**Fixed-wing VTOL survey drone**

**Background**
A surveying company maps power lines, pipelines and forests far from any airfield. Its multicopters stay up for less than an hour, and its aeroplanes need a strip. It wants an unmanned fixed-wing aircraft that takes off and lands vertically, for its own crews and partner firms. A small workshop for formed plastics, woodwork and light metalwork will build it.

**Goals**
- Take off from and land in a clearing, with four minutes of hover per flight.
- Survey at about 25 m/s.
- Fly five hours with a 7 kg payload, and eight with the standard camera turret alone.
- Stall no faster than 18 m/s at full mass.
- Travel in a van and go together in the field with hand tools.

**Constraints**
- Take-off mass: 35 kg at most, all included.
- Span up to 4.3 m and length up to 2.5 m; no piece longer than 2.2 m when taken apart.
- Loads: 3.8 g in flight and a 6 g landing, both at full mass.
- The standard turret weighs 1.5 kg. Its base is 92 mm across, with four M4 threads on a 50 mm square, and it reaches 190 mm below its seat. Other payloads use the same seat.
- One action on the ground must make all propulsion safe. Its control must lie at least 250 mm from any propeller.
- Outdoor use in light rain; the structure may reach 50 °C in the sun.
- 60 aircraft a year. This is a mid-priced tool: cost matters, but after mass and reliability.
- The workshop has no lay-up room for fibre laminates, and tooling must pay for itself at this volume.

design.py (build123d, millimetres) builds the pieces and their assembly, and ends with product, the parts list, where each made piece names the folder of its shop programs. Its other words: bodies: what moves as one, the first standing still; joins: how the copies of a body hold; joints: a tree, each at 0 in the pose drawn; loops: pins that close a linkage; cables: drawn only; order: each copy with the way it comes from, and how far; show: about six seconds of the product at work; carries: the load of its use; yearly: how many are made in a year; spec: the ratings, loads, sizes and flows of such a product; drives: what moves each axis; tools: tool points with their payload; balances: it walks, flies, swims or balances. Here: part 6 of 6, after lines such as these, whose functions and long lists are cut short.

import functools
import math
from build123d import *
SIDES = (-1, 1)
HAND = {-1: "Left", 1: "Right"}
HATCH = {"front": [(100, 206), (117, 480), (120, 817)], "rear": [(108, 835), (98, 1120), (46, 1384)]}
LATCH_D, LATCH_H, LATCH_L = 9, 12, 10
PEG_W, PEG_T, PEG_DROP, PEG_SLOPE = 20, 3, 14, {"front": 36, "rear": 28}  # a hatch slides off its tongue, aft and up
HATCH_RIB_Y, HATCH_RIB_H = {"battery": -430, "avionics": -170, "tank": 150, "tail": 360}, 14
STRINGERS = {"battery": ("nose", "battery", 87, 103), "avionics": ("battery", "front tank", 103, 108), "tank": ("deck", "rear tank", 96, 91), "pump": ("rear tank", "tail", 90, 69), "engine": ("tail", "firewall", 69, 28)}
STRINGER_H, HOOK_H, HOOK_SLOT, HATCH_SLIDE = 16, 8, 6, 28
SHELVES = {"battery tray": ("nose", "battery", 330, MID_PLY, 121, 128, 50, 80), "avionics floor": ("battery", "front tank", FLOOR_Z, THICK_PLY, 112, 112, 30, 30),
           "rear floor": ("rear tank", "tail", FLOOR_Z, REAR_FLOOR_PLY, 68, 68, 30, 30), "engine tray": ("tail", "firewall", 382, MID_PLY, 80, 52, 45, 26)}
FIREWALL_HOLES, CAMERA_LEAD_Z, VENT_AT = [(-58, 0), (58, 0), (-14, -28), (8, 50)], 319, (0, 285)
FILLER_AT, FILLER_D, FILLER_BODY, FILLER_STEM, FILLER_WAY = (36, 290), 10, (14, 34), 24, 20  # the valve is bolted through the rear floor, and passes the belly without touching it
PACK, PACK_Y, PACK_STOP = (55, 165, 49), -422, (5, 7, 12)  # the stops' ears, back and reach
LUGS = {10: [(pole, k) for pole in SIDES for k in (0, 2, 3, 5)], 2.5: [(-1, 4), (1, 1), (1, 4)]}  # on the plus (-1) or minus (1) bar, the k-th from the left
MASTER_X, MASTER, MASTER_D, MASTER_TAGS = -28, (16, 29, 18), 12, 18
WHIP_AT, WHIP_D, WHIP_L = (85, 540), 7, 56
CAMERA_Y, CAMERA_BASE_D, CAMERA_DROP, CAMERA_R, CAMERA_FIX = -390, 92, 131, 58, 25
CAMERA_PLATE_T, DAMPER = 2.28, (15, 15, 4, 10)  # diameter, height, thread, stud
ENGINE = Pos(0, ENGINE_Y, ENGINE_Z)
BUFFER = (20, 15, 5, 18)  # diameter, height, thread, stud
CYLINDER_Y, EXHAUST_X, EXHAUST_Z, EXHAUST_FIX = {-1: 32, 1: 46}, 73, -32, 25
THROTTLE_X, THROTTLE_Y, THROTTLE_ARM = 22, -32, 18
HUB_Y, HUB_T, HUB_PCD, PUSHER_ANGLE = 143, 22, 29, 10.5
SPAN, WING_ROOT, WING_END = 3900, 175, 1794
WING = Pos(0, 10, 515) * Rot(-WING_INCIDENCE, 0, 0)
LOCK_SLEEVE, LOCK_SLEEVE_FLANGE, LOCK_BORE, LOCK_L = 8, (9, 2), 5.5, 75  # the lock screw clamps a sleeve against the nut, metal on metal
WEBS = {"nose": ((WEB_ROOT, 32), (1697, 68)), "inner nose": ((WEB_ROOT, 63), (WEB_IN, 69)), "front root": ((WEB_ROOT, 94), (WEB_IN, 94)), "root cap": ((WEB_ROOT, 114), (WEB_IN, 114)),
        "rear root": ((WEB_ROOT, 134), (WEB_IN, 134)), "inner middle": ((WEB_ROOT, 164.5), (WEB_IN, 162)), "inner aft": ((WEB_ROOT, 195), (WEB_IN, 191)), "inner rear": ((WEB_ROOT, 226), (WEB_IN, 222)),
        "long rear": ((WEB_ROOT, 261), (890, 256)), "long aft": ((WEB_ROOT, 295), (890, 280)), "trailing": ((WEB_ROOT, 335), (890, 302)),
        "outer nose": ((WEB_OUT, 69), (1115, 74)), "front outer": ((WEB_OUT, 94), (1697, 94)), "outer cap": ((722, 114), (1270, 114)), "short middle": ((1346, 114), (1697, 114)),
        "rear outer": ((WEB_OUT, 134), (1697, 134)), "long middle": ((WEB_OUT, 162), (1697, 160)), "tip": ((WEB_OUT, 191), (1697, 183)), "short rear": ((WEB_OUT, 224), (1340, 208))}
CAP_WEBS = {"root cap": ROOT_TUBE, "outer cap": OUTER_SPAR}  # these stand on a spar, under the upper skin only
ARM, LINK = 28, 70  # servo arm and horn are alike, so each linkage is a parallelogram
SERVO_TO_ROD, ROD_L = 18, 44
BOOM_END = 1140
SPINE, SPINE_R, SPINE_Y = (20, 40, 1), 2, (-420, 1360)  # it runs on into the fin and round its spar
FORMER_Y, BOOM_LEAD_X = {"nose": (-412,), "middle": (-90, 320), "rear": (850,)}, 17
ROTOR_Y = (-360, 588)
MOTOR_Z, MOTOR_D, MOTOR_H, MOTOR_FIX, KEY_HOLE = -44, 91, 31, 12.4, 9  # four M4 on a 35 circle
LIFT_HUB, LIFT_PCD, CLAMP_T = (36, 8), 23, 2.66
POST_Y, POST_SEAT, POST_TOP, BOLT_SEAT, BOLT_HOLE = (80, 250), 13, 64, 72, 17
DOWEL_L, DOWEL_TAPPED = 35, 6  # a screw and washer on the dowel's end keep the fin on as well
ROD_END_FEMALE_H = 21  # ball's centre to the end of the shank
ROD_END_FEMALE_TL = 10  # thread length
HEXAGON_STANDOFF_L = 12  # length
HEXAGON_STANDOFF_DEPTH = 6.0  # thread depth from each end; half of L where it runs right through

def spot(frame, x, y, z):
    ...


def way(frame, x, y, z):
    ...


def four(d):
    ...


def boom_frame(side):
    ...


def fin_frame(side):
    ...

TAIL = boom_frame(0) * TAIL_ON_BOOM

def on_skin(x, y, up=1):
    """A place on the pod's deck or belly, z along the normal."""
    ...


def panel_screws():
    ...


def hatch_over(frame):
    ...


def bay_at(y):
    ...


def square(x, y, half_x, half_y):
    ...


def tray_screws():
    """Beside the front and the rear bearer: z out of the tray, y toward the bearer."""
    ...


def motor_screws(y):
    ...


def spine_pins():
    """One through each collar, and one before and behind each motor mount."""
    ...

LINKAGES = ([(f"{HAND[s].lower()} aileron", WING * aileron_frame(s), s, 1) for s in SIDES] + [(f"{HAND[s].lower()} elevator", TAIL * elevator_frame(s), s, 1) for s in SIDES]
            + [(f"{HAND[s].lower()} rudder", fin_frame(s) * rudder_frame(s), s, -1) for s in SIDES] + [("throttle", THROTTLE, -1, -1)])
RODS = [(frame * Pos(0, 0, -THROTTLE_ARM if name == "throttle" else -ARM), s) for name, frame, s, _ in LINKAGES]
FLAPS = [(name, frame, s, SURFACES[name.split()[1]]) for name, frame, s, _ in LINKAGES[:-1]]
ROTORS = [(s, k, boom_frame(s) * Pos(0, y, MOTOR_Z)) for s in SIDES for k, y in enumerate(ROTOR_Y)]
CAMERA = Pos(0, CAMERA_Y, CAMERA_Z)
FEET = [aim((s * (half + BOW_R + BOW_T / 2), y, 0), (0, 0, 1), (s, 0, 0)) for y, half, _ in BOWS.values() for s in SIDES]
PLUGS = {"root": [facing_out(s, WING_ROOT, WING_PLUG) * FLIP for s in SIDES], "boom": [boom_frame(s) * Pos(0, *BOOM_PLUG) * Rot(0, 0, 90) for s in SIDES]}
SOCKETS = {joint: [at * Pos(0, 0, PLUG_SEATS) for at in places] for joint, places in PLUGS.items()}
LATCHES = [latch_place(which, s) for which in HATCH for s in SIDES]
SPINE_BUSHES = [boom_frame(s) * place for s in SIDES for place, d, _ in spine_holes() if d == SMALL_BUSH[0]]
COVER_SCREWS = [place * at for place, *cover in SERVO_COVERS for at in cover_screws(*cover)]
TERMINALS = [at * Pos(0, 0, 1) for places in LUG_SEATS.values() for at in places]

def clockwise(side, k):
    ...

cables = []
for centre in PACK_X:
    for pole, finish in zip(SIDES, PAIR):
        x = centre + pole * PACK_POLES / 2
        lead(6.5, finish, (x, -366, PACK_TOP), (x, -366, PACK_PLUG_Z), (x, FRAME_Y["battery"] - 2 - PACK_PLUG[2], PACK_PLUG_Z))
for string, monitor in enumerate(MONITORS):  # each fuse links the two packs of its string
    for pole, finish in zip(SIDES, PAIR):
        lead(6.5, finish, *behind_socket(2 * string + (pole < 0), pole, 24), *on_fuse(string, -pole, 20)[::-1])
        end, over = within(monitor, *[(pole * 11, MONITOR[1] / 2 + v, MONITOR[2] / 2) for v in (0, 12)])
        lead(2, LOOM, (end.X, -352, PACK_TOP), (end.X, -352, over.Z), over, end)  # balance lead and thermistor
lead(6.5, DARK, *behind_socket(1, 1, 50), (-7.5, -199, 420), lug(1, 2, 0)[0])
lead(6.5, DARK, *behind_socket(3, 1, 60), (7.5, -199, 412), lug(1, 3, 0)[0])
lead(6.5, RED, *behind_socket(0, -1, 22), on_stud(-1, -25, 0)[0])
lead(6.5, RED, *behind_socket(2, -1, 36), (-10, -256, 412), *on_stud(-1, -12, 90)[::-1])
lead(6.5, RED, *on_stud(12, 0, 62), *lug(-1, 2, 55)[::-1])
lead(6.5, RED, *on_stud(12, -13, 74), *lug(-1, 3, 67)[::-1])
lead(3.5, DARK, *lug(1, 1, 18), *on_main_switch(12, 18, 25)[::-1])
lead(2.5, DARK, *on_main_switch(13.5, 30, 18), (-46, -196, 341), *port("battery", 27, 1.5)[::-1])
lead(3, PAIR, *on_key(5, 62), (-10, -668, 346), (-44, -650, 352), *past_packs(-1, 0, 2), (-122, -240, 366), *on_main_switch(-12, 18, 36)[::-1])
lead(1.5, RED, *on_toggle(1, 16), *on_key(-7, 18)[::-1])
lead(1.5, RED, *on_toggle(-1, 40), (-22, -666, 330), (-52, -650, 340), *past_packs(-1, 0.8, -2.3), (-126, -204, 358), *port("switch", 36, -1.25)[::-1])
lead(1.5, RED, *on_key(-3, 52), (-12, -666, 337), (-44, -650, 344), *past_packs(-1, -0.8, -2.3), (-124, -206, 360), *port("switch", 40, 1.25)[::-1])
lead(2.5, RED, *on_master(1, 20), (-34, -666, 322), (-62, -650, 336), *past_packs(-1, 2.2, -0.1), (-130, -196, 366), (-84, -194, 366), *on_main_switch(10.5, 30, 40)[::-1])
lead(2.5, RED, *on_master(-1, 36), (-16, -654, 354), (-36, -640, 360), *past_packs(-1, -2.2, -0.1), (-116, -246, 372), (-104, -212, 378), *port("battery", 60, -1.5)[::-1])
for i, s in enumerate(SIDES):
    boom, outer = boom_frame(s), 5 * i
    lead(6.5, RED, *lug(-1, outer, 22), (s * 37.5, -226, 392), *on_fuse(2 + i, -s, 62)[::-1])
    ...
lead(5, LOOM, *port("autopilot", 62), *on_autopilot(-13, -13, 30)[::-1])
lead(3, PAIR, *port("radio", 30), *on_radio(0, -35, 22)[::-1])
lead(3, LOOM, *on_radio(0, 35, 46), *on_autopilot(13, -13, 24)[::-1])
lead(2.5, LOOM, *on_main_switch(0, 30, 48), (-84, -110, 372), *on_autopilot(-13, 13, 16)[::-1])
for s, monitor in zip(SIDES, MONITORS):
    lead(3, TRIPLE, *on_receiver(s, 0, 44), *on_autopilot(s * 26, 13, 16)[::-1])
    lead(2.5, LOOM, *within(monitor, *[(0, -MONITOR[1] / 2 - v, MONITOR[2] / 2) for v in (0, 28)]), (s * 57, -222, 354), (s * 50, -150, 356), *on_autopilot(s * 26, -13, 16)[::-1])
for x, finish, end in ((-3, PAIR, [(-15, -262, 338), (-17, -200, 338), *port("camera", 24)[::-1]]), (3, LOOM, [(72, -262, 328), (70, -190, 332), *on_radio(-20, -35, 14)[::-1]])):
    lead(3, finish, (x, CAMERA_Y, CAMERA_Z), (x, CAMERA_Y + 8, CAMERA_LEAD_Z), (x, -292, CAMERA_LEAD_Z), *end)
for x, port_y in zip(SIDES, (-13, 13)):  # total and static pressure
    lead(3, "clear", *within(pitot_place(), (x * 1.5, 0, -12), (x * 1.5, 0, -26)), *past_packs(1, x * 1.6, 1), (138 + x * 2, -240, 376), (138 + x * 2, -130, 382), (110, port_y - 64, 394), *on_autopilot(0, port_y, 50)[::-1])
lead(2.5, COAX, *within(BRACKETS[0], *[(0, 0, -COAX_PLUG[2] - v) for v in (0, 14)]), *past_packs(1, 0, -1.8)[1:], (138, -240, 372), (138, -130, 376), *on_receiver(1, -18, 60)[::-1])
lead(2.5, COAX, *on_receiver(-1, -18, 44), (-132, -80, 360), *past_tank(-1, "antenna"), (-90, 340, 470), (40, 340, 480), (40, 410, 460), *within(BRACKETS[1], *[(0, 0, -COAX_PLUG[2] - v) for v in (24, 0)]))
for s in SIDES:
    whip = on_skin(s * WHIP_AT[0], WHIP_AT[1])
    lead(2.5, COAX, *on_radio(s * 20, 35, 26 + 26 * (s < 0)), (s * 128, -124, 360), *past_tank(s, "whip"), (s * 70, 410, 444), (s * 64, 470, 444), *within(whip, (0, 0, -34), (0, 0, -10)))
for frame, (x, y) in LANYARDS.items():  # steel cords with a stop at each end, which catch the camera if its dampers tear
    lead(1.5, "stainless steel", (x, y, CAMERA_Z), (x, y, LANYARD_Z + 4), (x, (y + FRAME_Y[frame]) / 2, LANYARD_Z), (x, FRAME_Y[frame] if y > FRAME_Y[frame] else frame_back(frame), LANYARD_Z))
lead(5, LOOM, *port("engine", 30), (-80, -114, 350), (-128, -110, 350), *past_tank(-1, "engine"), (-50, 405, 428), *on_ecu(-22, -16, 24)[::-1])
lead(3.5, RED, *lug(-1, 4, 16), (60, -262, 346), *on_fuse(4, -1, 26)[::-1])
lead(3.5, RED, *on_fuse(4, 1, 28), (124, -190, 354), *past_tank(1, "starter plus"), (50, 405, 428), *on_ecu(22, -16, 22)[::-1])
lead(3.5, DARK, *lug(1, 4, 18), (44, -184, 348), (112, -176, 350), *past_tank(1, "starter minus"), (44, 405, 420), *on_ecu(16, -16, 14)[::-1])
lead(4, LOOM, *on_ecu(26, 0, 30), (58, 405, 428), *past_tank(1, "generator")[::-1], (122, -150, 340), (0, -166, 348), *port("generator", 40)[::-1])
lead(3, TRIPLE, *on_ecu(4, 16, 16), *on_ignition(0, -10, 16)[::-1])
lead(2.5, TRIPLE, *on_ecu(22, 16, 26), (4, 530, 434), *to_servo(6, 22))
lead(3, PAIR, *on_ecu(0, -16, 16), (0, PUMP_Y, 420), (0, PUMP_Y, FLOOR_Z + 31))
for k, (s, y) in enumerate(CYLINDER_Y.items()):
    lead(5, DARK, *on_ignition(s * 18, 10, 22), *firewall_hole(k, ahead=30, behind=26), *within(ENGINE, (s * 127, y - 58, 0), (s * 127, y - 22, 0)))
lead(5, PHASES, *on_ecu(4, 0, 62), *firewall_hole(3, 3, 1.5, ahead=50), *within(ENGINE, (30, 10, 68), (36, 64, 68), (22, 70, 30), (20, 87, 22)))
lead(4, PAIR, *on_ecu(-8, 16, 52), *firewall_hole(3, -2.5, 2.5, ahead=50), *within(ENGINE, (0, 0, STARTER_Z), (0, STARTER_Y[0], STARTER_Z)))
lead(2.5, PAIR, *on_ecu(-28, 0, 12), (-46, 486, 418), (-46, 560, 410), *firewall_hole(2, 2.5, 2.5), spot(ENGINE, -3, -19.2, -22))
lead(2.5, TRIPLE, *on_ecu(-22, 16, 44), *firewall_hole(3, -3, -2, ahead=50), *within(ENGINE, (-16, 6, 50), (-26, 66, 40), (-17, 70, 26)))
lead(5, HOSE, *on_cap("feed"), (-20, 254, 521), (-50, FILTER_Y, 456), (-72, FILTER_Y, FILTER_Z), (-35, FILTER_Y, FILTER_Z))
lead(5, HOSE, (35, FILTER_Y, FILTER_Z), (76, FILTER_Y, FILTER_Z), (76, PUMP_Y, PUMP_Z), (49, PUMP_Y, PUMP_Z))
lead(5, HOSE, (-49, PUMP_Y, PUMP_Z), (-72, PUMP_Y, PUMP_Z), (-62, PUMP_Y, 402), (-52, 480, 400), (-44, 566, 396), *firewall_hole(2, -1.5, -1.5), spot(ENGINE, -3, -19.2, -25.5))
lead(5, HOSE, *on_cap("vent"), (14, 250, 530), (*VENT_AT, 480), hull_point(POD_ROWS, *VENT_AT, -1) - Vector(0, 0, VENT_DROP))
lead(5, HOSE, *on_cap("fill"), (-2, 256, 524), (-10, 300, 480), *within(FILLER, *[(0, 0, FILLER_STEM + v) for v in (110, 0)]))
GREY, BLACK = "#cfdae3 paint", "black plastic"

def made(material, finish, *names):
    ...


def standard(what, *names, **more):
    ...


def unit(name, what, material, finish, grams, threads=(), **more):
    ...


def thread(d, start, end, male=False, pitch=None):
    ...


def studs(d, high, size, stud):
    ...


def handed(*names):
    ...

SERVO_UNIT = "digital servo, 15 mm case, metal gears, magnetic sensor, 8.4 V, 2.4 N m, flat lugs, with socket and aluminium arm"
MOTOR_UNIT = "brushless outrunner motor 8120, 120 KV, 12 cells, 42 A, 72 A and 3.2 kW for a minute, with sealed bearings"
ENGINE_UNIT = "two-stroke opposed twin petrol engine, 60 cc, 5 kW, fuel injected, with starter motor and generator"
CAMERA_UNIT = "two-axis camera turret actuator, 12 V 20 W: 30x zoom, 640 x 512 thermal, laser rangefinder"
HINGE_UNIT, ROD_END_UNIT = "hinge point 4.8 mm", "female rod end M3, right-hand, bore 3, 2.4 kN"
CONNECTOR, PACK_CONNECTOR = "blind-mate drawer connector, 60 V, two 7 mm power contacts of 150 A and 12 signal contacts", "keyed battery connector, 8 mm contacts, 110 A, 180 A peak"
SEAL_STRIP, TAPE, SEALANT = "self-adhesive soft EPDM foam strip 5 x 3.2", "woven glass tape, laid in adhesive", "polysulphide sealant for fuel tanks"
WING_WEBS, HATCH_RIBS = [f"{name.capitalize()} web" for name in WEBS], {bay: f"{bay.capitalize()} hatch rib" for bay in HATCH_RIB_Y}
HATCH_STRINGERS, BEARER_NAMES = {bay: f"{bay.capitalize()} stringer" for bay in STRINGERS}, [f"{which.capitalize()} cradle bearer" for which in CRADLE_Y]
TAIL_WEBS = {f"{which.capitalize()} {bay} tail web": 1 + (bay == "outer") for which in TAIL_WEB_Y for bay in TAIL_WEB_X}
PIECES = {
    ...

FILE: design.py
    **made("plywood", "plywood", "Nose frame", "Battery frame", "Front tank frame", "Deck beam", "Rear tank frame", "Tail frame", "Battery tray", "Avionics floor", "Tank floor", "Rear floor",
           "Engine tray", "Pack stop", "Joiner stop", "Side web", "Longeron", "Throttle bracket", "Root rib", "Inner rib", "Aileron root rib", "Middle rib", "Spar end rib", "Outer rib", "Tip rib", "Aileron servo rib",
           "Nose former", "Middle former", "Rear former", "Fin root rib", "Fin servo rib", "Tail rib", "Tail servo rib", "Tail end rib", *HATCH_RIBS.values(), *HATCH_STRINGERS.values(),
           "Tray rail", "Cradle rail", *BEARER_NAMES),
    **made("foam", "#e4e2da foam", *WING_WEBS, *TAIL_WEBS),
    **made("foam", "#303030 foam", "Pack liner", "Frame seal"),
    **made("PET", "clear", "Tank screen"),
    **made("PET", GREY, "Tank tray"),
    **made("plywood", GREY, "Firewall"),
    **made("spruce", GREY, "Wing rear spar", "Fin rear spar", "Tail rear spar", "Gear pad", "Rear gear pad"),
    **made("cedar", GREY, "Aileron", "Elevator", "Rudder"),
    **made("aluminium 7075-T6", "aluminium", "Pod sleeve", "Root tube", "Outer spar", "Tip spar", "Tail spar"),
    **made("aluminium 7075-T6", "black anodised", "Camera plate", "Joiner", "Rear joiner", "Wing hanger", "Root fitting"),
    **made("aluminium 7075-T6", "black paint", "Front bow", "Rear bow"),
    **made("aluminium 6061-T6", "aluminium", "Rear sleeve", "Fin spar", "Spine", "Spine collar"),
    **made("aluminium 6061-T6", "black anodised", "Hardpoint", "Boom post", "Tail spigot", "Tail bush", "Lock sleeve", "Wing lock nut", "Engine standoff", "Prop washer", "Propeller clamp"),
    **made("aluminium 6061-T6", "red anodised", "Horn"),
    **made("aluminium 5052-H32", "black anodised", "Motor mount"),
    **made("rubber EPDM", "black rubber", "Foot", "Gear cushion"),
    **made("HDPE", "#e9e6d8 plastic", "Fuel tank"),
    **made("copper", "tin", "Bus bar"),
    **made("FR4", "green", "Power board"),
    # Every machine screw that has no lock nut or locking patch goes in with medium thread-locking adhesive, also over a lock washer
    **standard("ISO4762 M3x6", "Board screw"), **standard("ISO4762 M3x10", "Spacer screw", "Link screw", "Root plug screw", "Boom socket screw"), **standard("ISO4762 M3x12", "Fuse screw"),
    **standard("ISO4762 M3x14", "Engine fuse screw"), **standard("ISO4762 M3x16", "Propeller screw"),
    **standard("ISO4762 M4x8", "Motor screw"), **standard("ISO4762 M4x10", "Camera screw", "Silencer screw"), **standard("ISO4762 M4x12", "Cradle screw"), **standard("ISO4762 M4x18", "Pump screw"),
    **standard("ISO4762 M5x8", "Terminal screw"), **standard("ISO4762 M5x16", "Engine screw", "Tail screw"),
    **standard("ISO4762 M5x35", "Pusher screw"), **standard("ISO4762 M5x45", "Spinner screw"), **standard("ISO4762 M6x50", "Boom bolt"),
    **{name: {"bought": f"ribbed lock washer M{d}", "material": "spring steel", "finish": "blackened steel", "grams": {4: 0.09, 5: 0.2, 6: 0.26}[d]}
       for d, names in ((4, ("Motor washer", "Silencer washer")), (5, ("Terminal washer", "Pusher lock washer", "Tail washer")), (6, ("Boom washer",))) for name in names},
    **unit("Firewall bush", "cable bush for a 17 mm hole", "PA6", BLACK, 0.7),
    **standard("cable bush for a 9 mm hole", "Spine bush", "Frame bush", "Vent bush", material="PA6", finish=BLACK, grams=0.15),
    **standard("ISO7380 M3x16", "Foot screw", finish="blackened steel"), **standard("ISO7380 M5x60", "Bow bolt"), **standard("ISO7380 M3x12", "Hanger bolt"), **standard("ISO7380 M4x6", "Dowel screw"),
    **standard("TAPPING 2.2x6.5", "Cover screw"), **standard("TAPPING 2.9x9.5", "Servo screw", "Controller screw", "Bus cover screw", "Panel screw", "Tray screw", "Root socket screw", "Boom plug screw"),
    **standard("TAPPING 2.9x13", "Bus screw"), **standard("ISO4035 M10x0.75", "Valve nut"), **standard("ISO4035 M12x0.75", "Master nut"), **standard("ISO7089 M3", "Hanger washer"), **standard("ISO7089 M4", "Cradle washer", "Dowel washer"),
    **standard("ISO10511 M3", "Foot nut", finish="blackened steel"), **standard("ISO10511 M3", "Fuse nut", "Hanger nut"), **standard("ISO10511 M4", "Damper nut", "Pump nut"), **standard("ISO7040 M5", "Bow nut", "Buffer nut"),
    **standard("ISO4035 M3", "Jam nut"), **standard("ISO7089 M5", "Buffer washer"), **standard("ROD M3x44", "Pushrod"), **standard("ISO2338 5x8", "Root pin"), **standard("ISO2338 3x30", "Spine pin"),
    **standard("INSERT M4x8", "Latch insert", "Cradle insert"), **standard("INSERT M6x10", "Antenna insert"),
    **unit("Ignition switch", "sealed miniature toggle switch, on-off, 3 A", "brass", "nickel", 4, [thread(6, (0, 0, 0.5), (0, 0, 9), True, 0.75)]),
    **unit("Switch nut", "switch nut M6 x 0.75", "brass", "nickel", 0.5, [thread(6, (0, 0, 0), (0, 0, 2), pitch=0.75)]),
    **unit("Master switch", "sealed toggle switch with locking lever, on-off, 10 A at 60 V DC", "brass", "nickel", 24, [thread(MASTER_D, (0, 0, 0.5), (0, 0, 10), True, 0.75)]),
    **unit("Tail dowel", "dowel pin with internal thread ISO8733 6 x 35", "stainless steel", "stainless steel", 7, [thread(4, (0, 0, 0), (0, 0, -DOWEL_TAPPED))]),
    **unit("Grommet", "rubber grommet for a 20 mm hole, 20 x 15, 3 mm panel", "rubber", "black rubber", 2.17, flexible=True),
    **unit("Bow washer", "large washer ISO7093 M5", "stainless steel", "stainless steel", 1.5),
    **unit("Hatch screw", "knurled thumb screw M4 x 10 with locking patch", "aluminium", "red anodised", 2, [thread(4, (0, 0, 0), (0, 0, -LATCH_L), True)]),
    **unit("Wing lock screw", "knurled thumb screw M5 x 75 with locking patch", "stainless steel", "stainless steel", 19, [thread(5, (0, 0, 25 - LOCK_L), (0, 0, -LOCK_L), True)]),
    **unit("Board spacer", "hexagon standoff M3 x 12, female-female, 5.5 across flats, brass", "brass", "brass", 2.11, [thread(3, (0, 0, z), (0, 0, HEXAGON_STANDOFF_DEPTH)) for z in (0, HEXAGON_STANDOFF_L)]),
    **unit("Camera damper", "rubber buffer mount 15 x 15 M4, two studs", "steel and elastomer", "black", 8, studs(*DAMPER)),
    **unit("Engine buffer", "rubber buffer mount 20 x 15 M5, two studs", "steel and elastomer", "black", 17, studs(*BUFFER)),
    **unit("Rod end", ROD_END_UNIT, "zinc steel", "blackened steel", 4.5, [thread(3, (0, 0, -ROD_END_FEMALE_H), (0, 0, ROD_END_FEMALE_TL - ROD_END_FEMALE_H))]),
    **unit("Rod end ball", ROD_END_UNIT, "bearing steel", "chrome", 1.5),
    **unit("Hinge fork", HINGE_UNIT, "PA6", "white plastic", 0.4), **unit("Hinge tongue", HINGE_UNIT, "PA6", "white plastic", 0.3),
    **unit("Servo", SERVO_UNIT, "aluminium", "black anodised", 42), **unit("Servo arm", SERVO_UNIT, "aluminium", "red anodised", 4, [thread(3, (x, 0, SERVO_TO_ROD - 3), (x, 0, SERVO_TO_ROD - 6)) for x in (THROTTLE_ARM, ARM)]),
    **unit("Motor base", MOTOR_UNIT, "aluminium 7075", "black anodised", 50, [thread(4, (*at, 0), (*at, 5)) for at in motor_screws(0)]),
    **unit("Motor windings", MOTOR_UNIT, "copper on silicon steel", "copper", 290), **unit("Motor bearing", MOTOR_UNIT, "bearing steel", "steel", 11),
    **unit("Motor bell", MOTOR_UNIT, "aluminium and steel", "black anodised", 190, [thread(3, spot(at, 0, 0, MOTOR_H), spot(at, 0, 0, MOTOR_H - 6.5)) for at in four(LIFT_PCD)]),
    **unit("CW propeller", "carbon propeller 29 x 9.5, clockwise", "carbon fibre", "#5c6068 plastic", 90), **unit("CCW propeller", "carbon propeller 29 x 9.5, anticlockwise", "carbon fibre", "#5c6068 plastic", 90),
    **unit("Speed controller", "brushless speed controller, 12 cells, 120 A, with input capacitors", "aluminium", "black anodised", 110),
    **unit("Crankcase", ENGINE_UNIT, "aluminium", "aluminium", 1050, [thread(4, (s * EXHAUST_X, y + e * EXHAUST_FIX, EXHAUST_Z), (s * EXHAUST_X, y + e * EXHAUST_FIX, EXHAUST_Z + 10)) for s, y in CYLINDER_Y.items() for e in SIDES]),
    **unit("Crankshaft", ENGINE_UNIT, "steel", "black anodised", 560, [thread(5, spot(at, 0, 0, HUB_Y), spot(at, 0, 0, HUB_Y - 16)) for at in four(HUB_PCD)] + [thread(5, (0, 0, HUB_Y + HUB_T + 14), (0, 0, HUB_Y + HUB_T - 6))]),
    **unit("Generator windings", ENGINE_UNIT, "copper on silicon steel", "copper", 210), **unit("Plug cap", ENGINE_UNIT, "steel", BLACK, 25),
    **unit("Starter", ENGINE_UNIT, "aluminium and steel", "red anodised", 150),
    **unit("Throttle lever", ENGINE_UNIT, "brass", "brass", 10, [thread(3, (THROTTLE_ARM, 0, THROTTLE_X - 3), (THROTTLE_ARM, 0, THROTTLE_X - 6))]),
    **unit("Silencer", "silencer for a 30 cc cylinder", "aluminium", "aluminium", 85), **unit("Pusher", "laminated wooden pusher propeller 23 x 12", "beech", "#1c1e24 paint", 135),
    **unit("Spinner", "spinner 50 mm", "aluminium", "red anodised", 28),
    **unit("Engine controller", "engine control unit with starter output and 52 V 5 A generator regulator, 12 V 15 W", "aluminium", "black anodised", 130), **unit("Ignition", "twin ignition unit, 8 V 6 W", "aluminium", "aluminium", 110),
    **unit("Fuel pump", "petrol injection pump with regulator and push-in fittings, 12 V 10 W, 3 bar", "aluminium", "aluminium", 95), **unit("Fuel filter", "petrol filter with push-in fittings, 10 micron", "aluminium", "blue anodised", 25),
    **unit("Tank cap", "expanding petrol tank stopper 32 mm with vent, felt pick-up hose and weighted fill hose", "rubber NBR", "black rubber", 55),
    **unit("Fill valve", "self-sealing petrol fuelling valve with bulkhead thread and push-in fitting", "aluminium", "aluminium", 14, [thread(FILLER_D, (0, 0, 1), (0, 0, FILLER_STEM - 7), True, 0.75)]),

    **unit("Front hatch seal", SEAL_STRIP, "foam", "#202020 foam", 4), **unit("Rear hatch seal", SEAL_STRIP, "foam", "#202020 foam", 3),
    **unit("Left nose tape", TAPE, "fabric", "white fabric", 17), **unit("Right nose tape", TAPE, "fabric", "white fabric", 17), **unit("Tail nose tape", TAPE, "fabric", "white fabric", 8),
    **standard(TAPE, *handed("seam tape"), material="fabric", finish="white fabric", grams=10), **unit("Upper fin tape", TAPE, "fabric", "white fabric", 2), **unit("Lower fin tape", TAPE, "fabric", "white fabric", 1),
    **standard(SEALANT, "Wing loom sealant", *handed("loom sealant"), material="rubber", finish="#505050 rubber", grams=1),
    **unit("Tank strap", "hook-and-loop strap 20 x 900", "fabric", "black fabric", 12, flexible=True), **unit("Pack strap", "hook-and-loop strap 20 x 650", "fabric", "black fabric", 9, flexible=True),
    **unit("Pack", "lithium polymer battery pack, 6 cells, 22.2 V, 6 Ah, 25 C, with balance lead and thermistor", "lithium polymer", "#27416b plastic", 825),
    **unit("Main switch", "solid-state main switch with soft start, current sensor and 10 A fused tap, 60 V 200 A, 400 A peak", "aluminium", "black anodised", 95),
    **unit("Cell monitor", "battery management monitor for two 6-cell packs, with thermistor inputs and CAN", "PA6", BLACK, 12),
    **unit("Arming plug", "latching arming key with two loops, 3 A", "PA6", "#b02018 plastic", 5), **unit("Arming socket", "sealed panel socket for an arming key, 4 contacts, 3 A", "PA6", BLACK, 5),
    **unit("Ring lug", "right-angle ring lug M5 for 10 mm2", "copper", "tin", 3), **unit("Small lug", "right-angle ring lug M5 for 1.5 to 2.5 mm2", "copper", "tin", 1.5),
    **unit("Servo plug", "latching servo plug, 3 contacts", "PA6", BLACK, 0.5), **unit("Coax plug", "snap-on coaxial plug", "brass", "nickel", 2),
    **unit("Pack plug", PACK_CONNECTOR + ", plug", "PA6", BLACK, 12), **unit("Pack socket", PACK_CONNECTOR + ", panel socket", "PA6", BLACK, 13),
    **standard("bolt-down fuse 125 A 58 V in a holder with lid", "Pack fuse", "Wing fuse", material="PA6", finish="#b02018 plastic", grams=32),
    **unit("Engine fuse", "bolt-down fuse 30 A 58 V in a holder with lid", "PA6", "#b02018 plastic", 32),
    **unit("Autopilot", "autopilot with inertial, air-data and magnetic sensors, 5 V 3 W", "aluminium", "dark grey anodised", 105), **unit("Gel pad", "self-adhesive damping pad", "foam", "#58a0c8 foam", 1),
    **unit("Radio", "1.4 GHz video and data radio, 12 V 12 W", "aluminium", "black anodised", 150), **unit("RTK receiver", "RTK satellite receiver, 5 V 1 W", "aluminium", "dark grey anodised", 40),
    **unit("RTK antenna", "helix satellite antenna", "ABS", "#20252c plastic", 22, [thread(6, (0, 0, 0), (0, 0, -8), True)]), **unit("Whip antenna", "1.4 GHz whip antenna", "ABS", BLACK, 8),
    **unit("Pitot tube", "pitot-static tube on a mast", "aluminium", "aluminium", 8),
    **unit("Camera base", CAMERA_UNIT, "aluminium", "dark grey paint", 380, [thread(4, (*at, 0), (*at, -9)) for at in square(0, 0, CAMERA_FIX, CAMERA_FIX)]),
    **unit("Camera yoke", CAMERA_UNIT, "aluminium", "dark grey paint", 300), **unit("Camera ball", CAMERA_UNIT, "aluminium", "dark grey paint", 800),
    **unit("Thermal window", CAMERA_UNIT, "germanium", "#303844 plastic", 10), **unit("Zoom window", CAMERA_UNIT, "glass", "clear", 4), **unit("Rangefinder window", CAMERA_UNIT, "glass", "clear", 1),
    **standard(CONNECTOR + ", plug", "Root plug", "Boom plug", material="PBT and brass", finish=BLACK, grams=22),
    **standard(CONNECTOR + ", float-mounted socket", "Root socket", "Boom socket", material="PBT and brass", finish=BLACK, grams=26),
    **standard(CONNECTOR + ", float-mounted socket", "Root float bush", "Boom float bush", material="stainless steel", finish="stainless steel", grams=0.5),
    **unit("Tail plug", "round connector, 4 contacts, plug", "brass", "nickel", 4), **unit("Tail socket", "round connector, 4 contacts, socket", "brass", "nickel", 3),
}


def numbered(name, *numbers):
    return [f"{name}-{k}" for k in numbers]


def batch(name, count, k=0):
    """The k-th run of so many copies."""
    return numbered(name, *range(k * count + 1, (k + 1) * count + 1))


def one(name, side):
    """The left or right copy of a shared piece, or the piece of that hand."""
    return f"{name}-{(side + 3) // 2}" if name in PIECES else f"{HAND[side]} {name}-1"


def half_of(name, side, count):
    return batch(name, count, side > 0)


def lift_propeller_name(side, k):
    return f"{'CW' if clockwise(side, k) else 'CCW'} propeller-{(side + 3) // 2}"


def flap_name(i):
    return one(FLAPS[i][0].split()[1].capitalize(), FLAPS[i][2])


def rotor_name(side, k):
    return f"{HAND[side].lower()} {('front', 'rear')[k]} rotor"


def hinge(name, on, frame, axis, limits=None):
    return {"name": name, "type": "hinge", "on": on, "moves": name, "at": list(frame.position), "axis": list(way(frame, *axis)), **({"range": list(limits)} if limits else {})}


# Bodies, joints and drives
bodies, joints, loops, drives = {"airframe": []}, [], [], []
for i, (s, k, at) in enumerate(ROTORS):
    bodies[rotor_name(s, k)] = [f"Motor bell-{i + 1}", lift_propeller_name(s, k), f"Propeller clamp-{i + 1}", *batch("Propeller screw", 4, i)]
    joints.append(hinge(rotor_name(s, k), "airframe", at, (0, 0, -1 if clockwise(s, k) else 1)))
    # 0.08 N m an ampere and 5,330 rpm unloaded; this propeller lifts 8.75 kg at 2.9 N m and 3,400 rpm, and 16.7 kg at 5.6 N m and 4,700 rpm
    drives.append({"joint": rotor_name(s, k), "by": [f"Motor base-{i + 1}", f"Motor bell-{i + 1}"], "rated": 3.3, "peak": 5.6, "speed": 4700 * 6})
bodies["pusher"] = ["Crankshaft-1", "Pusher-1", "Prop washer-1", *batch("Pusher lock washer", 4), *batch("Pusher screw", 4), "Spinner-1", "Spinner screw-1"]
joints.append(hinge("pusher", "airframe", ENGINE * Pos(0, HUB_Y, 0), (0, 1, 0)))
drives.append({"joint": "pusher", "by": ["Crankcase-1", "Crankshaft-1"], "rated": 5, "peak": 6, "speed": 8500 * 6})
for i, (name, frame, s, _) in enumerate(LINKAGES):
    travel = {"aileron": 20, "elevator": 25, "rudder": 25, "throttle": 40}[name.split()[-1]]
    output = [flap_name(i), f"Horn-{i + 1}", *batch("Hinge tongue", 3, i)] if i < len(FLAPS) else ["Throttle lever-1"]
    bodies[name] = [*output, f"Rod end ball-{2 * i + 2}", f"Link screw-{2 * i + 2}"]
    bodies[f"{name} servo"] = [f"Servo arm-{i + 1}", f"Rod end ball-{2 * i + 1}", f"Link screw-{2 * i + 1}"]
    bodies[f"{name} link"] = [f"Pushrod-{i + 1}", *batch("Jam nut", 2, i), *batch("Rod end", 2, i)]
    joints += [hinge(name, "airframe", frame, (1, 0, 0), (-travel, travel)), hinge(f"{name} servo", "airframe", frame * Pos(0, -LINK, 0), (1, 0, 0)),
               hinge(f"{name} link", f"{name} servo", RODS[i][0] * Pos(0, -LINK, 0), (1, 0, 0))]
    loops.append({"between": [f"{name} link", name], "at": list(RODS[i][0].position), "axis": list(way(frame, 1, 0, 0))})
    drives.append({"joint": name, "by": [f"Servo-{i + 1}", f"Servo arm-{i + 1}"], "rated": 0.8, "peak": 2.4, "speed": 400})
WINDOWS = ["Thermal window-1", "Zoom window-1", "Rangefinder window-1"]
bodies["camera pan"], bodies["camera tilt"] = ["Camera yoke-1"], ["Camera ball-1", *WINDOWS]
joints += [hinge("camera pan", "airframe", CAMERA * Pos(0, 0, -58), (0, 0, 1)), hinge("camera tilt", "camera pan", CAMERA * Pos(0, 0, -CAMERA_DROP), (1, 0, 0), (-20, 100))]
drives += [{"joint": "camera pan", "by": ["Camera base-1", "Camera yoke-1"], "rated": 0.4, "peak": 0.8, "speed": 90},
           {"joint": "camera tilt", "by": ["Camera yoke-1", "Camera ball-1"], "rated": 0.3, "peak": 0.6, "speed": 90}]

# Joins
joins = []


def join(how, first, *others):
    joins.extend([first, other, how] for other in others)


FRAMES = {"nose": "Nose frame-1", "battery": "Battery frame-1", "front tank": "Front tank frame-1", "rear tank": "Rear tank frame-1", "tail": "Tail frame-1", "firewall": "Firewall-1"}
WING_RIBS = ("Root rib", "Inner rib", "Aileron root rib", "Middle rib", "Spar end rib", "Outer rib", "Tip rib")
UNDER_HATCH = {"front": ["Front tongue-1", "Battery hatch rib-1", "Avionics hatch rib-1"], "rear": ["Rear tongue-1", "Tank hatch rib-1", "Tail hatch rib-1", "Antenna cup-1"]}
ON_SPINE = {"Motor mount": 2, "Spine collar": 2, "Spine pin": len(spine_pins()), "Spine bush": 2, "Controller clip": 4, "Fin root rib": 2}
ANTENNA_SEATS = ("Antenna bracket-1", "Antenna cup-1")
SEALANTS = [*batch("Wing loom sealant", 2), "Left loom sealant-1", "Right loom sealant-1"]
CRADLE_BEARERS = [f"{name}-1" for name in BEARER_NAMES]
STRINGERS_OF = {which: [name for bay, (front, *_) in STRINGERS.items() if hatch_over(front) == which for name in batch(HATCH_STRINGERS[bay], 2)] for which in HATCH}
ALL_TAIL_WEBS = [copy for name, count in TAIL_WEBS.items() for copy in batch(name, count)]
for name, (front, rear, *_) in SHELVES.items():
    join("glue", f"{name.capitalize()}-1", FRAMES[front], FRAMES[rear])
join("glue", "Pod belly-1", *FRAMES.values(), *batch("Longeron", 2), *batch("Side web", 2), "Pod deck-1", "Vent bush-1", "Panel ring-1")
join("glue", "Switch panel-1", "Arming socket-1")
join("glue", "Pod deck-1", *FRAMES.values(), *batch("Longeron", 2), *batch("Whip antenna", 2), "Pitot tube-1", "Front hatch seal-1", "Rear hatch seal-1")
for which, names in UNDER_HATCH.items():
    join("glue", f"{which.capitalize()} hatch-1", *names, *STRINGERS_OF[which])
for name, y in HATCH_RIB_Y.items():
    join("glue", f"{HATCH_RIBS[name]}-1", *batch(HATCH_STRINGERS[bay_at(y)], 2))
for name in CRADLE_BEARERS:
    join("glue", name, "Tank floor-1", *batch("Cradle rail", 2))
for k, sealed in enumerate(SEALANTS):
    join("glue", f"Grommet-{k + 1}", sealed)
    join("glue", f"Tank block-{k + 1}", f"Side web-{k // 2 + 1}", FRAMES[("front tank", "rear tank")[k % 2]])
    join("glue", CRADLE_BEARERS[k // 2 * 2], f"Tray seat-{k + 1}")
join("glue", "Nose frame-1", "Antenna bracket-1")
join("glue", "Front tank frame-1", "Tank screen-1", "Frame seal-1")
join("glue", "Battery frame-1", *batch("Pack socket", 4), *batch("Frame bush", 2))
join("glue", "Deck beam-1", "Front latch bar-1")
join("glue", "Firewall-1", "Rear latch bar-1", *batch("Firewall bush", 4))
join("glue", "Avionics floor-1", *batch("Gear pad", 2), "Bus carrier-1")
join("glue", "Rear floor-1", *batch("Rear gear pad", 2), *batch("Pump screw", 4))  # bonded in as studs, so that the nuts come off from above
for pad, cushion in zip(batch("Gear pad", 2) + batch("Rear gear pad", 2), batch("Gear cushion", 4)):
    join("glue", pad, cushion)
join("glue", "Engine tray-1", "Throttle bracket-1")
join("glue", "Avionics floor-1", "Radio-1", "Main switch-1", *batch("RTK receiver", 2), *batch("Gel pad", 4))
join("glue", "Battery frame-1", *batch("Cell monitor", 2))
join("glue", "Autopilot-1", *batch("Gel pad", 4))
join("glue", "Engine tray-1", "Engine controller-1", "Ignition-1")
for k in range(1, 5):
    join("press", f"Pack socket-{k}", f"Pack plug-{k}")
    join("press", f"Tank block-{k}", f"Cradle insert-{k}")
join("press", "Arming socket-1", "Arming plug-1")
join("press", "Front latch bar-1", *batch("Latch insert", 2))
join("press", "Rear latch bar-1", *batch("Latch insert", 2, 1))
join("press", "Fuel tank-1", "Tank cap-1")
join("snap", "Front tank frame-1", *batch("Grommet", 4))
join("snap", "Rear tank frame-1", *numbered("Grommet", 5, 6))
for k in (1, 2):
    join("press", ANTENNA_SEATS[k - 1], f"Antenna insert-{k}")
    join("press", f"RTK antenna-{k}", f"Coax plug-{k}")
    join("tie", f"Tank strap-{k}", "Fuel tank-1", "Tank floor-1")
    join("tie", f"Pack strap-{k}", "Pack-1", "Pack-4")
    join("glue", f"Pack stop-{k}", "Battery tray-1", f"Pack liner-{k}")
    join("glue", f"Tray rail-{k}", "Battery tray-1", "Nose frame-1", "Battery frame-1")
    join("glue", f"Cradle rail-{k}", "Tank floor-1")
SERVO_MOUNTS = [one(f"{surface} servo rib", s) for surface in ("Aileron", "Tail", "Fin") for s in SIDES] + ["Throttle bracket-1"]
for i, mount in enumerate(SERVO_MOUNTS):
    join("glue", mount, *batch("Servo seat", 2, i))
    join("press", f"Servo-{i + 1}", f"Servo plug-{i + 1}")
for i in range(len(FLAPS)):
    join("glue", flap_name(i), f"Horn-{i + 1}", *batch("Hinge tongue", 3, i))
    join("glue", (one("Wing rear spar", FLAPS[i][2]), "Tail rear spar-1", one("Fin rear spar", FLAPS[i][2]))[i // 2], *batch("Hinge fork", 3, i))
TAIL_RIBS = [*batch("Tail rib", 3), *batch("Tail servo rib", 2), *batch("Tail end rib", 2)]
for name in ("Upper tail skin-1", "Lower tail skin-1", "Tail spar-1", "Tail rear spar-1"):
    join("glue", name, *TAIL_RIBS)
for name in ("Upper tail skin-1", "Lower tail skin-1"):
    join("glue", name, "Tail spar-1", "Tail rear spar-1", "Tail nose tape-1", *ALL_TAIL_WEBS)
join("glue", "Upper tail skin-1", "Lower tail skin-1")
for s in SIDES:
    def here(*names):
        return [one(name, s) for name in names]
    join("glue", one("Side web", s), "Front tank frame-1", "Rear tank frame-1", "Deck beam-1", "Pod sleeve-1", "Rear joiner-1", *here("Wing hanger", "Lock sleeve"))
    join("glue", one("Wing hanger", s), "Pod sleeve-1")
    join("glue", one("front fairing", s), "Pod deck-1", "Pod sleeve-1", *here("rear fairing", "Lock sleeve"))
    join("glue", one("rear fairing", s), "Pod deck-1", "Rear joiner-1")
    for up, name in zip(SIDES, here("lower wing skin", "upper wing skin")):
        webs = [piece for web, piece in zip(WEBS, WING_WEBS) if up > 0 or web not in CAP_WEBS]
        join("glue", name, *here(*WING_RIBS, *webs, "Aileron servo rib", "Hardpoint", "Wing rear spar", "nose tape", "wing tip"))
    join("glue", *here("upper wing skin", "lower wing skin"))
    join("glue", *here("Root tube", "Outer spar", "Hardpoint", "Joiner stop", "Front root web", "Root cap web", "Rear root web", *WING_RIBS[:2]))
    join("glue", *here("Root fitting", "Root rib", "Root tube", "Rear sleeve"), *half_of("Root pin", s, 2))
    join("glue", *here("Rear sleeve", *WING_RIBS[:2]))
    join("glue", *here("Outer spar", "Outer cap web", *WING_RIBS[2:5]))
    join("glue", *here("Tip spar", *WING_RIBS[3:]))
    join("glue", *here("Wing rear spar", "Aileron servo rib", *WING_RIBS[2:]))
    join("glue", *here("Root rib", "Wing lock nut"))
    for k, skin in enumerate((one("lower wing skin", s), "Lower tail skin-1", one("inner fin skin", s))):
        join("glue", skin, *batch("Cover tab", 2, 2 * k + (s > 0)))
    formers = [*here("Nose former", "Rear former", "Tail cone"), *half_of("Middle former", s, 2)]
    for name in here("Spine", "Upper boom shell", "Lower boom shell"):
        join("glue", name, *formers)
    join("glue", one("Spine", s), *(name for piece, count in ON_SPINE.items() for name in half_of(piece, s, count)), one("Fin spar", s))
    for collar, post in zip(half_of("Spine collar", s, 2), half_of("Boom post", s, 2)):
        join("glue", collar, post)
    join("glue", *here("Upper boom shell", "Lower boom shell", "Saddle"))
    join("glue", *here("Spine", "Saddle"))
    for name in here("Upper boom shell", "Lower boom shell"):
        join("glue", name, *here("Left seam tape", "Right seam tape"))
    for name in here("inner fin skin", "outer fin skin"):
        join("glue", name, *here("Upper fin tape", "Lower fin tape"))
    ribs = [*half_of("Fin root rib", s, 2), one("Fin servo rib", s)]
    for name in here("inner fin skin", "outer fin skin", "Fin spar"):
        join("glue", name, *ribs, *here("Fin block", "Fin top cap", "Fin foot cap"))
    join("glue", one("Fin rear spar", s), *ribs, *here("inner fin skin", "outer fin skin", "Fin top cap", "Fin foot cap"))
    join("glue", *here("Tail cone", "inner fin skin", "outer fin skin"))
    join("glue", *here("inner fin skin", "outer fin skin"))
    join("glue", *here("Fin block", "Tail socket", "Tail bush"))
    join("glue", "Tail spar-1", one("Tail spigot", s))
    join("glue", *here("Tail end rib", "Tail spigot", "Tail dowel", "Tail plug"))

# Order of assembly
order = []
HERE, X, Y, Z = Location(), Vector(1, 0, 0), Vector(0, 1, 0), Vector(0, 0, 1)


def put(names, direction=None, travel=0, frame=HERE):
    step = {"put": [names] if isinstance(names, str) else list(names)}
    return step if direction is None else {**step, "from": list(way(frame, *direction)), "travel": travel}


def group(name, *steps):
    order.append({"group": name, "steps": list(steps)})
    return "@" + name


def with_seats(i):
    """A servo's rib or bracket with its two seats bonded on."""
    name, frame, s, _ = LINKAGES[i]
    return group(f"{name} servo mount", put(SERVO_MOUNTS[i]), put(batch("Servo seat", 2, i), -s * X, 10, frame))


def servo_in(i):
    """A servo is plugged to its lead, dropped in at its hatch and screwed down from there."""
    name, frame, _, aft = LINKAGES[i]
    servo = group(f"{name} servo", put([f"Servo-{i + 1}", f"Servo arm-{i + 1}"]), put(f"Servo plug-{i + 1}", aft * Y, 10, frame))
    return [put(servo, -Z, 40, frame), put(batch("Servo screw", 2, i), -Z, 40, frame)]


def with_tabs(skin, linkages, *more):
    """A skin with the tabs for its servo covers bonded in."""
    return group(skin[:-2].lower(), put(skin), *[put(f"Cover tab-{k + 1}", -Z, 12, COVER_SCREWS[k]) for i in linkages for k in (2 * i, 2 * i + 1)], *more)


def cover_on(i):
    name, frame, s, _ = FLAPS[i]
    return [*servo_in(i), put(one(f"{name.split()[1]} servo cover", s), -Z, 30, frame), *[put(f"Cover screw-{k + 1}", Z, 12, COVER_SCREWS[k]) for k in (2 * i, 2 * i + 1)]]


def link_up(i):
    """The steps that hang a pushrod between arm and horn."""
    name, frame, s, _ = LINKAGES[i]
    ends = [step for e, k in zip(SIDES, (2 * i + 1, 2 * i + 2)) for step in (put(f"Jam nut-{k}", e * Y, 15, frame), put([f"Rod end-{k}", f"Rod end ball-{k}"], e * Y, 15, frame))]
    link = group(f"{name} link", put(f"Pushrod-{i + 1}"), *ends)
    through_firewall = {"put": [link], "path": [[0.5, 0, 0], [0, -100, 0], [0, 0, 120]]}
    return [through_firewall if name == "throttle" else put(link, s * X, 12, frame), put(batch("Link screw", 2, i), s * X, 14, frame)]


def hang(i):
    """The steps that hinge a control surface and link it."""
    name, frame, *_ = FLAPS[i]
    pins = [put([f"Hinge fork-{k}", f"Hinge tongue-{k}"], -Y, 20, frame) for k in range(3 * i + 1, 3 * i + 4)]
    return [put(group(name, put(flap_name(i)), put(f"Horn-{i + 1}", -Z, 15, frame), *pins), Y, 20, frame), *link_up(i)]


def plug_on(joint, side):
    name, at = joint.capitalize(), PLUGS[joint][side > 0]
    return [put(one(f"{name} plug", side), Z, 30, at), put(half_of(f"{name} plug screw", side, 2), Z, 30, at)]


def socket_on(joint, side):
    name, at = joint.capitalize(), SOCKETS[joint][side > 0]
    return [put([one(f"{name} socket", side), *half_of(f"{name} float bush", side, 2)], -Z, 35, at), put(half_of(f"{name} socket screw", side, 2), -Z, 30, at)]


def wing_group(s):
    """Built in a jig that holds the root tube, the hardpoint and each rib at its station."""
    i, out = s > 0, s * X
    lower_skin = with_tabs(one("lower wing skin", s), [i], put(one("nose tape", s), Y + Z / 4, 20, WING))
    return group(f"{HAND[s].lower()} wing", put(one("Root tube", s)), put(one("Joiner stop", s), -out, 245), put(one("Hardpoint", s), out, 60), put(one("Outer spar", s), out, 100), put(one("Inner rib", s), -out, 260),
                 put(one("Rear sleeve", s), -out, 20), put(one("Root fitting", s), -out, 30), *[put(pin, e * Y, 12, WING) for e, pin in zip(SIDES, half_of("Root pin", s, 2))],
                 put(one("Root rib", s), -out, 20), put(one("Wing lock nut", s), out, 12), *plug_on("root", s),
                 put(one("Aileron root rib", s), out, 470), put(one("Middle rib", s), out, 240), put(one("Spar end rib", s), out, 20),
                 put(one("Tip spar", s), out, 240), put(one("Outer rib", s), out, 190), put(one("Tip rib", s), out, 20), put(one("Wing rear spar", s), Y, 90, WING),
                 put(with_seats(i), Z, 70, LINKAGES[i][1]), put([one(web, s) for web in WING_WEBS], Z, 70, WING), put(lower_skin, -Z - Y / 20, 60, WING),
                 *socket_on("boom", s), put(one("wing tip", s), Z, 30, WING), put(one("upper wing skin", s), Z, 60, WING), *cover_on(i), *hang(i))


def spine_bush(k):
    return put(f"Spine bush-{k + 1}", Z, 10, SPINE_BUSHES[k])


def fin_group(s):
    """Built on the end of the spine."""
    i, fin, (low, high) = 4 + (s > 0), fin_frame(s), half_of("Fin root rib", s, 2)
    inner_skin = with_tabs(one("inner fin skin", s), [i], put([one("Upper fin tape", s), one("Lower fin tape", s)], Y - s * Z / 4, 20, fin))
    return group(f"{HAND[s].lower()} fin", put(one("Spine", s)), spine_bush(2 * (s > 0) + 1), put(one("Fin spar", s), X, 170, fin),
                 put(low, -X, 120, fin), put(high, X, 280, fin), put(one("Fin block", s), X, 210, fin),
                 put(one("Tail socket", s), s * Z, 20, fin), put(one("Tail bush", s), -s * Z, 30, fin), put(with_seats(i), X, 160, fin), put(one("Fin rear spar", s), Y, 20, fin), put(one("Fin top cap", s), X, 20, fin),
                 put(one("Fin foot cap", s), -X, 20, fin), put(inner_skin, s * Z, 50, fin), put(one("outer fin skin", s), -s * Z, 30, fin), *cover_on(i), *hang(i))


def boom_group(s):
    boom, motors = boom_frame(s), []
    mounts, middles, collars, pins = (half_of(name, s, count) for name, count in (("Motor mount", 2), ("Middle former", 2), ("Spine collar", 2), ("Spine pin", len(spine_pins()))))

    def threaded(name, y):
        """Slid on from the spine's front end."""
        return put(name, -Y, y - SPINE_Y[0] + 160, boom)

    def pinned(k):
        return put(pins[k], X, 40, boom)
    for i in (2 * (s > 0), 2 * (s > 0) + 1):
        motors.append(put([f"Motor base-{i + 1}", f"Motor windings-{i + 1}", f"Motor bell-{i + 1}", *batch("Motor bearing", 2, i)], -Z, 20, boom))
        motors += [{"put": batch(name, 2, 2 * i + (x > 0)), "path": [list(way(boom, *move)) for move in (12 * Z, 3 * x * X, 80 * Z)]} for name in ("Motor washer", "Motor screw") for x in SIDES]
    lower_shell = group(f"{HAND[s].lower()} lower boom shell", put(one("Lower boom shell", s)), *[put(one(f"{HAND[e]} seam tape", s), Z - e * X / 4, 15, boom) for e in SIDES])
    return group(f"{HAND[s].lower()} boom", put(fin_group(s)), threaded(one("Tail cone", s), BOOM_END), threaded(one("Rear former", s), *FORMER_Y["rear"]),
                 pinned(5), threaded(mounts[1], ROTOR_Y[1]), pinned(4), threaded(middles[1], FORMER_Y["middle"][1]), threaded(collars[1], POST_Y[1]), pinned(1), threaded(collars[0], POST_Y[0]), pinned(0),
                 threaded(middles[0], FORMER_Y["middle"][0]), pinned(3), threaded(mounts[0], ROTOR_Y[0]), pinned(2), threaded(one("Nose former", s), *FORMER_Y["nose"]),
                 spine_bush(2 * (s > 0)), put(half_of("Boom post", s, 2), Z, 40, boom), put(half_of("Controller clip", s, 4), -Z, 20, boom), put(lower_shell, -Z, 60, boom), *motors,
                 put(one("Upper boom shell", s), Z, 70, boom), put(one("Saddle", s), Z, 40, boom), *plug_on("boom", s),
                 put(half_of("Speed controller", s, 2), -Z, 30, boom), put(half_of("Controller screw", s, 4), -Z, 30, boom))


def tailplane_group():
    steps = [put("Tail spar-1"), put(batch("Tail rib", 3), Y, 20, TAIL)]
    for s in SIDES:
        steps += [put(with_seats(2 + (s > 0)), Y, 20, TAIL), put(one("Tail spigot", s), s * X, 30), put(one("Tail end rib", s), s * X, 30), put([one("Tail dowel", s), one("Tail plug", s)], s * X, 30)]
    lower_skin = with_tabs("Lower tail skin-1", [2, 3], put("Tail nose tape-1", Y + Z / 4, 20, TAIL))
    return group("tailplane", *steps, put("Tail rear spar-1", Y, 20, TAIL), put(ALL_TAIL_WEBS, Z, 30, TAIL), put(lower_skin, -Z, 50, TAIL), put("Upper tail skin-1", Z, 30, TAIL), *cover_on(2), *cover_on(3), *hang(2), *hang(3))


def hatch_on(which, *more):
    """The hatch slides forward and down on to its seal, tongue and hooks first."""
    lid = group(f"{which} hatch", put(f"{which.capitalize()} hatch-1"), put(STRINGERS_OF[which], -Z, 40), put(UNDER_HATCH[which], -Z, 40), *more)
    return {"put": [lid], "path": [[0, HATCH_SLIDE, HATCH_SLIDE * math.tan(math.radians(PEG_SLOPE[which]))], [0, 0, 200]]}


def side_web_group(s):
    out = s * X
    return group(f"{HAND[s].lower()} side web", put(one("Side web", s)), put(half_of("Tank block", s, 2), -out, 10), put(half_of("Cradle insert", s, 2), -Z, 15), put(one("Wing hanger", s), out, 10),
                 put(half_of("Hanger washer", s, 3), -out, 10), put(half_of("Hanger bolt", s, 3), -out, 20), put(half_of("Hanger nut", s, 3), out, 15))


def from_within(name, s):
    """In at the rear hatch, and outboard through a side web."""
    return {"put": [one(name, s)], "path": [[-s * 90, 0, 0], [0, 14, 0], [0, 0, 100]]}


def tank_group():
    bearers = [group(f"{name[:-2].lower()}", put(name), put(batch("Tray seat", 2, end > 0), end * Y, 10)) for end, name in zip(SIDES, CRADLE_BEARERS[::2])]
    return group("tank on its cradle", put("Cradle rail-1"), *[put(name, X, 10) for name in (*bearers, CRADLE_BEARERS[1], "Cradle rail-2")], put("Tank floor-1", Z, 10), put("Fuel tank-1", Z, 10),
                 put("Tank cap-1", Z, 215), {"put": batch("Tank strap", 2), "in_place": "tied"}, put("Tank tray-1", -Z, 30), *[put(f"Tray screw-{k + 1}", Z, 15, at) for k, at in enumerate(tray_screws())])


battery_tray = group("battery tray", put("Battery tray-1"), put(batch("Tray rail", 2), -Z, 10), put(batch("Pack stop", 2), Z, 10), put(batch("Pack liner", 2), Z, 10), put(batch("Camera damper", 4), -Z, 20), put(batch("Damper nut", 4, 1), Z, 15), put("Camera plate-1", -Z, 20), put(batch("Damper nut", 4), -Z, 15))
avionics_floor = group("avionics floor", put("Avionics floor-1"), put(batch("Gear pad", 2), -Z, 10), put(batch("Board spacer", 4), Z, 10), put(batch("Spacer screw", 4), -Z, 15),
                       put("Engine fuse-1", Z, 10), put(batch("Engine fuse screw", 2), Z, 30), put(numbered("Fuse nut", 9, 10), -Z, 15))
rear_floor = group("rear floor", put("Rear floor-1"), put(batch("Rear gear pad", 2), -Z, 10), put(batch("Pump screw", 4), -Z, 25), put(["Fuel filter-1", "Fuel pump-1"], Z, 15), put(batch("Pump nut", 4), Z, 40))
engine_tray = group("engine tray", put("Engine tray-1"), put(with_seats(6), Z, 10), *servo_in(6), put(["Engine controller-1", "Ignition-1"], Z, 10))
firewall = group("firewall", put("Firewall-1"), put(batch("Engine buffer", 4), Y, 25), put(batch("Buffer washer", 4), -Y, 15), put(batch("Buffer nut", 4), -Y, 15), put(batch("Engine standoff", 4), Y, 15),
                 put("Rear latch bar-1", -Y, 10), put(batch("Firewall bush", 4), Y, 15))
battery_frame = group("battery frame", put("Battery frame-1"), put(batch("Cell monitor", 2), -Y, 10),
                      put(batch("Pack socket", 4), Y, 15), put(batch("Frame bush", 2), -Y, 10), put([*batch("Pack fuse", 2), *batch("Wing fuse", 2)], Y, 10), put(batch("Fuse screw", 8), Y, 30), put(batch("Fuse nut", 8), -Y, 15))
belly = group("belly", put("Pod belly-1"), put("Vent bush-1", Z, 10, on_skin(*VENT_AT, -1)), put("Panel ring-1", Z, 20))
switch_panel = group("switch panel", put("Switch panel-1"), put(["Arming socket-1", "Ignition switch-1", "Master switch-1"], Z, 30), put(["Switch nut-1", "Master nut-1"], -Z, 30))
order_of_pod = [
    put("Front tank frame-1"), *[put(side_web_group(s), Y, 10) for s in SIDES], put("Rear tank frame-1", Y, 10), put(batch("Grommet", 4), -Y, 10), put(numbered("Grommet", 5, 6), Y, 10), put("Tank screen-1", -Y, 10),
    put("Deck beam-1", Z, 70), put("Front latch bar-1", -Y, 10), put(avionics_floor, -Y, 10), put(battery_frame, -Y, 10),
    put(battery_tray, -Y, 10), put("Nose frame-1", -Y, 10), put(rear_floor, Y, 10), put("Tail frame-1", Y, 10), put(engine_tray, Y, 10), put(firewall, Y, 15),
    put("Antenna bracket-1", -Y, 10), put("Antenna insert-1", Z, 15), *[put(f"Latch insert-{k + 1}", Z, 15, at) for k, at in enumerate(LATCHES)],
    put("Longeron-1", -X, 30), put("Longeron-2", X, 30), put(belly, -Z, 200), put("Fill valve-1", -Z, 70), put("Valve nut-1", Z, 30), put(batch("Gear cushion", 4), -Z, 10),
    put(["Front bow-1", "Rear bow-1"], -Z, 20), put(batch("Bow bolt", 8), -Z, 70), put(batch("Foot", 4), -Z, 20),
    *[{"put": batch(name, 4, k), "path": [[0, 0, 30], [0, aft, 0], [0, 0, 250]]} for name in ("Bow washer", "Bow nut") for k, aft in enumerate((40, 1))],
    *[step for k, at in enumerate(FEET) for step in (put(f"Foot screw-{k + 1}", X, 20, at), put(f"Foot nut-{k + 1}", -X, 10, at))],
    put("Bus carrier-1", Z, 250), put(batch("Bus bar", 2), Z, 250), put(batch("Bus screw", 4), Z, 250), put([*batch("Ring lug", len(LUGS[10])), *batch("Small lug", len(LUGS[2.5]))], Z, 250),
    put(batch("Terminal washer", len(TERMINALS)), Z, 250), put(batch("Terminal screw", len(TERMINALS)), Z, 250), put("Bus cover-1", Z, 250), put(batch("Bus cover screw", 2), Z, 250), put("Main switch-1", Z, 250),
    put("Power board-1", Z, 250), put(batch("Board screw", 4), Z, 250), put([*batch("Gel pad", 4), "Radio-1", *batch("RTK receiver", 2)], Z, 250), put("Autopilot-1", Z, 250),
    put(["Camera base-1", "Camera yoke-1", "Camera ball-1", *WINDOWS], -Z, 70), put(batch("Camera screw", 4), Z, 200),
    put(["Crankcase-1", "Crankshaft-1", "Generator windings-1", "Starter-1", "Throttle lever-1", *batch("Plug cap", 2)], Y, 70), put(batch("Engine screw", 4), Y, 40), put(batch("Silencer", 2), -Z, 20),
    put(batch("Silencer washer", 4), -Z, 60), put(batch("Silencer screw", 4), -Z, 60), *link_up(6), put("Pod deck-1", Z, 220), put(["Front hatch seal-1", "Rear hatch seal-1"], Z, 20),
    put("Frame seal-1", Z, 20), {"put": SEALANTS, "in_place": "poured"},
    put("Pod sleeve-1", X, 360), put("Rear joiner-1", X, 420),
    *[step for s in SIDES for step in (from_within("Lock sleeve", s), put(one("front fairing", s), s * X, 110), put(one("rear fairing", s), s * X, 110), *socket_on("root", s))],
    *[put(one("Whip antenna", s), Z, 15, on_skin(s * WHIP_AT[0], WHIP_AT[1])) for s in SIDES], put("Pitot tube-1", Z, 20), put("RTK antenna-1", Z, 40),
    put("Coax plug-1", -Z, 140), put(switch_panel, -Z, 60), *[put(f"Panel screw-{k + 1}", Z, 15, at) for k, at in enumerate(panel_screws())],
    put(tank_group(), -Z, 280), put(batch("Cradle washer", 4), -Z, 50), put(batch("Cradle screw", 4), -Z, 50)]
wings, booms = [wing_group(s) for s in SIDES], [boom_group(s) for s in SIDES]
tail_unit = group("booms and tail", put(tailplane_group()), *[step for s, boom in zip(SIDES, booms) for step in (
    put(boom, s * X, 30), put([one("Tail washer", s), one("Dowel washer", s)], s * X, 20), put([one("Tail screw", s), one("Dowel screw", s)], s * X, 35))])
in_the_field = [
    put("Joiner-1", X, 650), *[step for s, wing in zip(SIDES, wings) for step in (put(wing, s * X, 300), from_within("Wing lock screw", s))],
    put(tail_unit, -Z, 40, boom_frame(1)), put(batch("Boom washer", 4), Z, 40, boom_frame(1)), put(batch("Boom bolt", 4), Z, 60, boom_frame(1)),
    *[{"put": [f"Pack-{k}"], "path": [[x * PACK[0], 0, 0], [0, 0, 200]]} for k, x in ((1, 1), (4, -1))], put("Pack-2", Z, 200), put("Pack-3", Z, 200), {"put": batch("Pack strap", 2), "in_place": "tied"},
    *[{"put": [f"Pack plug-{k}"], "path": [[0, -16, 0], [0, 0, 150]]} for k in range(1, 5)],
    hatch_on("rear", put("Antenna insert-2", Z, 40), put("RTK antenna-2", Z, 40), put("Coax plug-2", -Z, 10)), hatch_on("front"), *[put(f"Hatch screw-{k + 1}", Z, 15, at) for k, at in enumerate(LATCHES)],
    put([lift_propeller_name(s, k) for s, k, _ in ROTORS], -Z, 20, boom_frame(1)), put(batch("Propeller clamp", 4), -Z, 10, boom_frame(1)), put(batch("Propeller screw", 16), -Z, 20, boom_frame(1)),
    put("Pusher-1", Y, 45), put("Prop washer-1", Y, 20), put(batch("Pusher lock washer", 4), Y, 20), put(batch("Pusher screw", 4), Y, 45), put("Spinner-1", Y, 20), put("Spinner screw-1", Y, 60),
    put("Arming plug-1", -Z, 30)]
order += order_of_pod + in_the_field

LIFT = [rotor_name(s, k) for s, k, _ in ROTORS]

product = {
    "name": "NGD-UV100 fixed-wing VTOL survey drone", "yearly": 60, "pieces": PIECES, "bodies": bodies, "joins": joins, "joints": joints, "loops": loops, "drives": drives, "order": order, "cables": cables,
    "balances": True,
    "tools": [{"on": "Camera plate-1", "at": list(CAMERA.position), "payload_kg": 7}],
    "carries": [{"on": ["Tank floor-1"], "newtons": 73}],
    "show": [{"move": {"left aileron": 20, "right aileron": -20, "left elevator": -25, "right elevator": -25, "left rudder": 25, "right rudder": -25}, "seconds": 0.7},
             {"move": {"left aileron": -20, "right aileron": 20, "left elevator": 25, "right elevator": 25, "left rudder": -25, "right rudder": 25}, "seconds": 0.7},
             {"move": {**{name: 0 for name, *_ in FLAPS}, **{name: 1080 for name in LIFT}, "throttle": -40, "pusher": 360}, "seconds": 1.6, "steady": True},
             {"move": {**{name: 1800 for name in LIFT}, "throttle": 40, "pusher": 1440, "left elevator": -12, "right elevator": -12, "camera tilt": 45}, "seconds": 1.4, "steady": True},
             {"move": {"pusher": 2880, "left aileron": 12, "right aileron": -12, "left rudder": 10, "right rudder": -10, "camera pan": 120, "camera tilt": 80}, "seconds": 1.6, "steady": True}],
    "spec": {"size": [SPAN, 2260, None], "grams": 24900, "volts": 44.4},
}
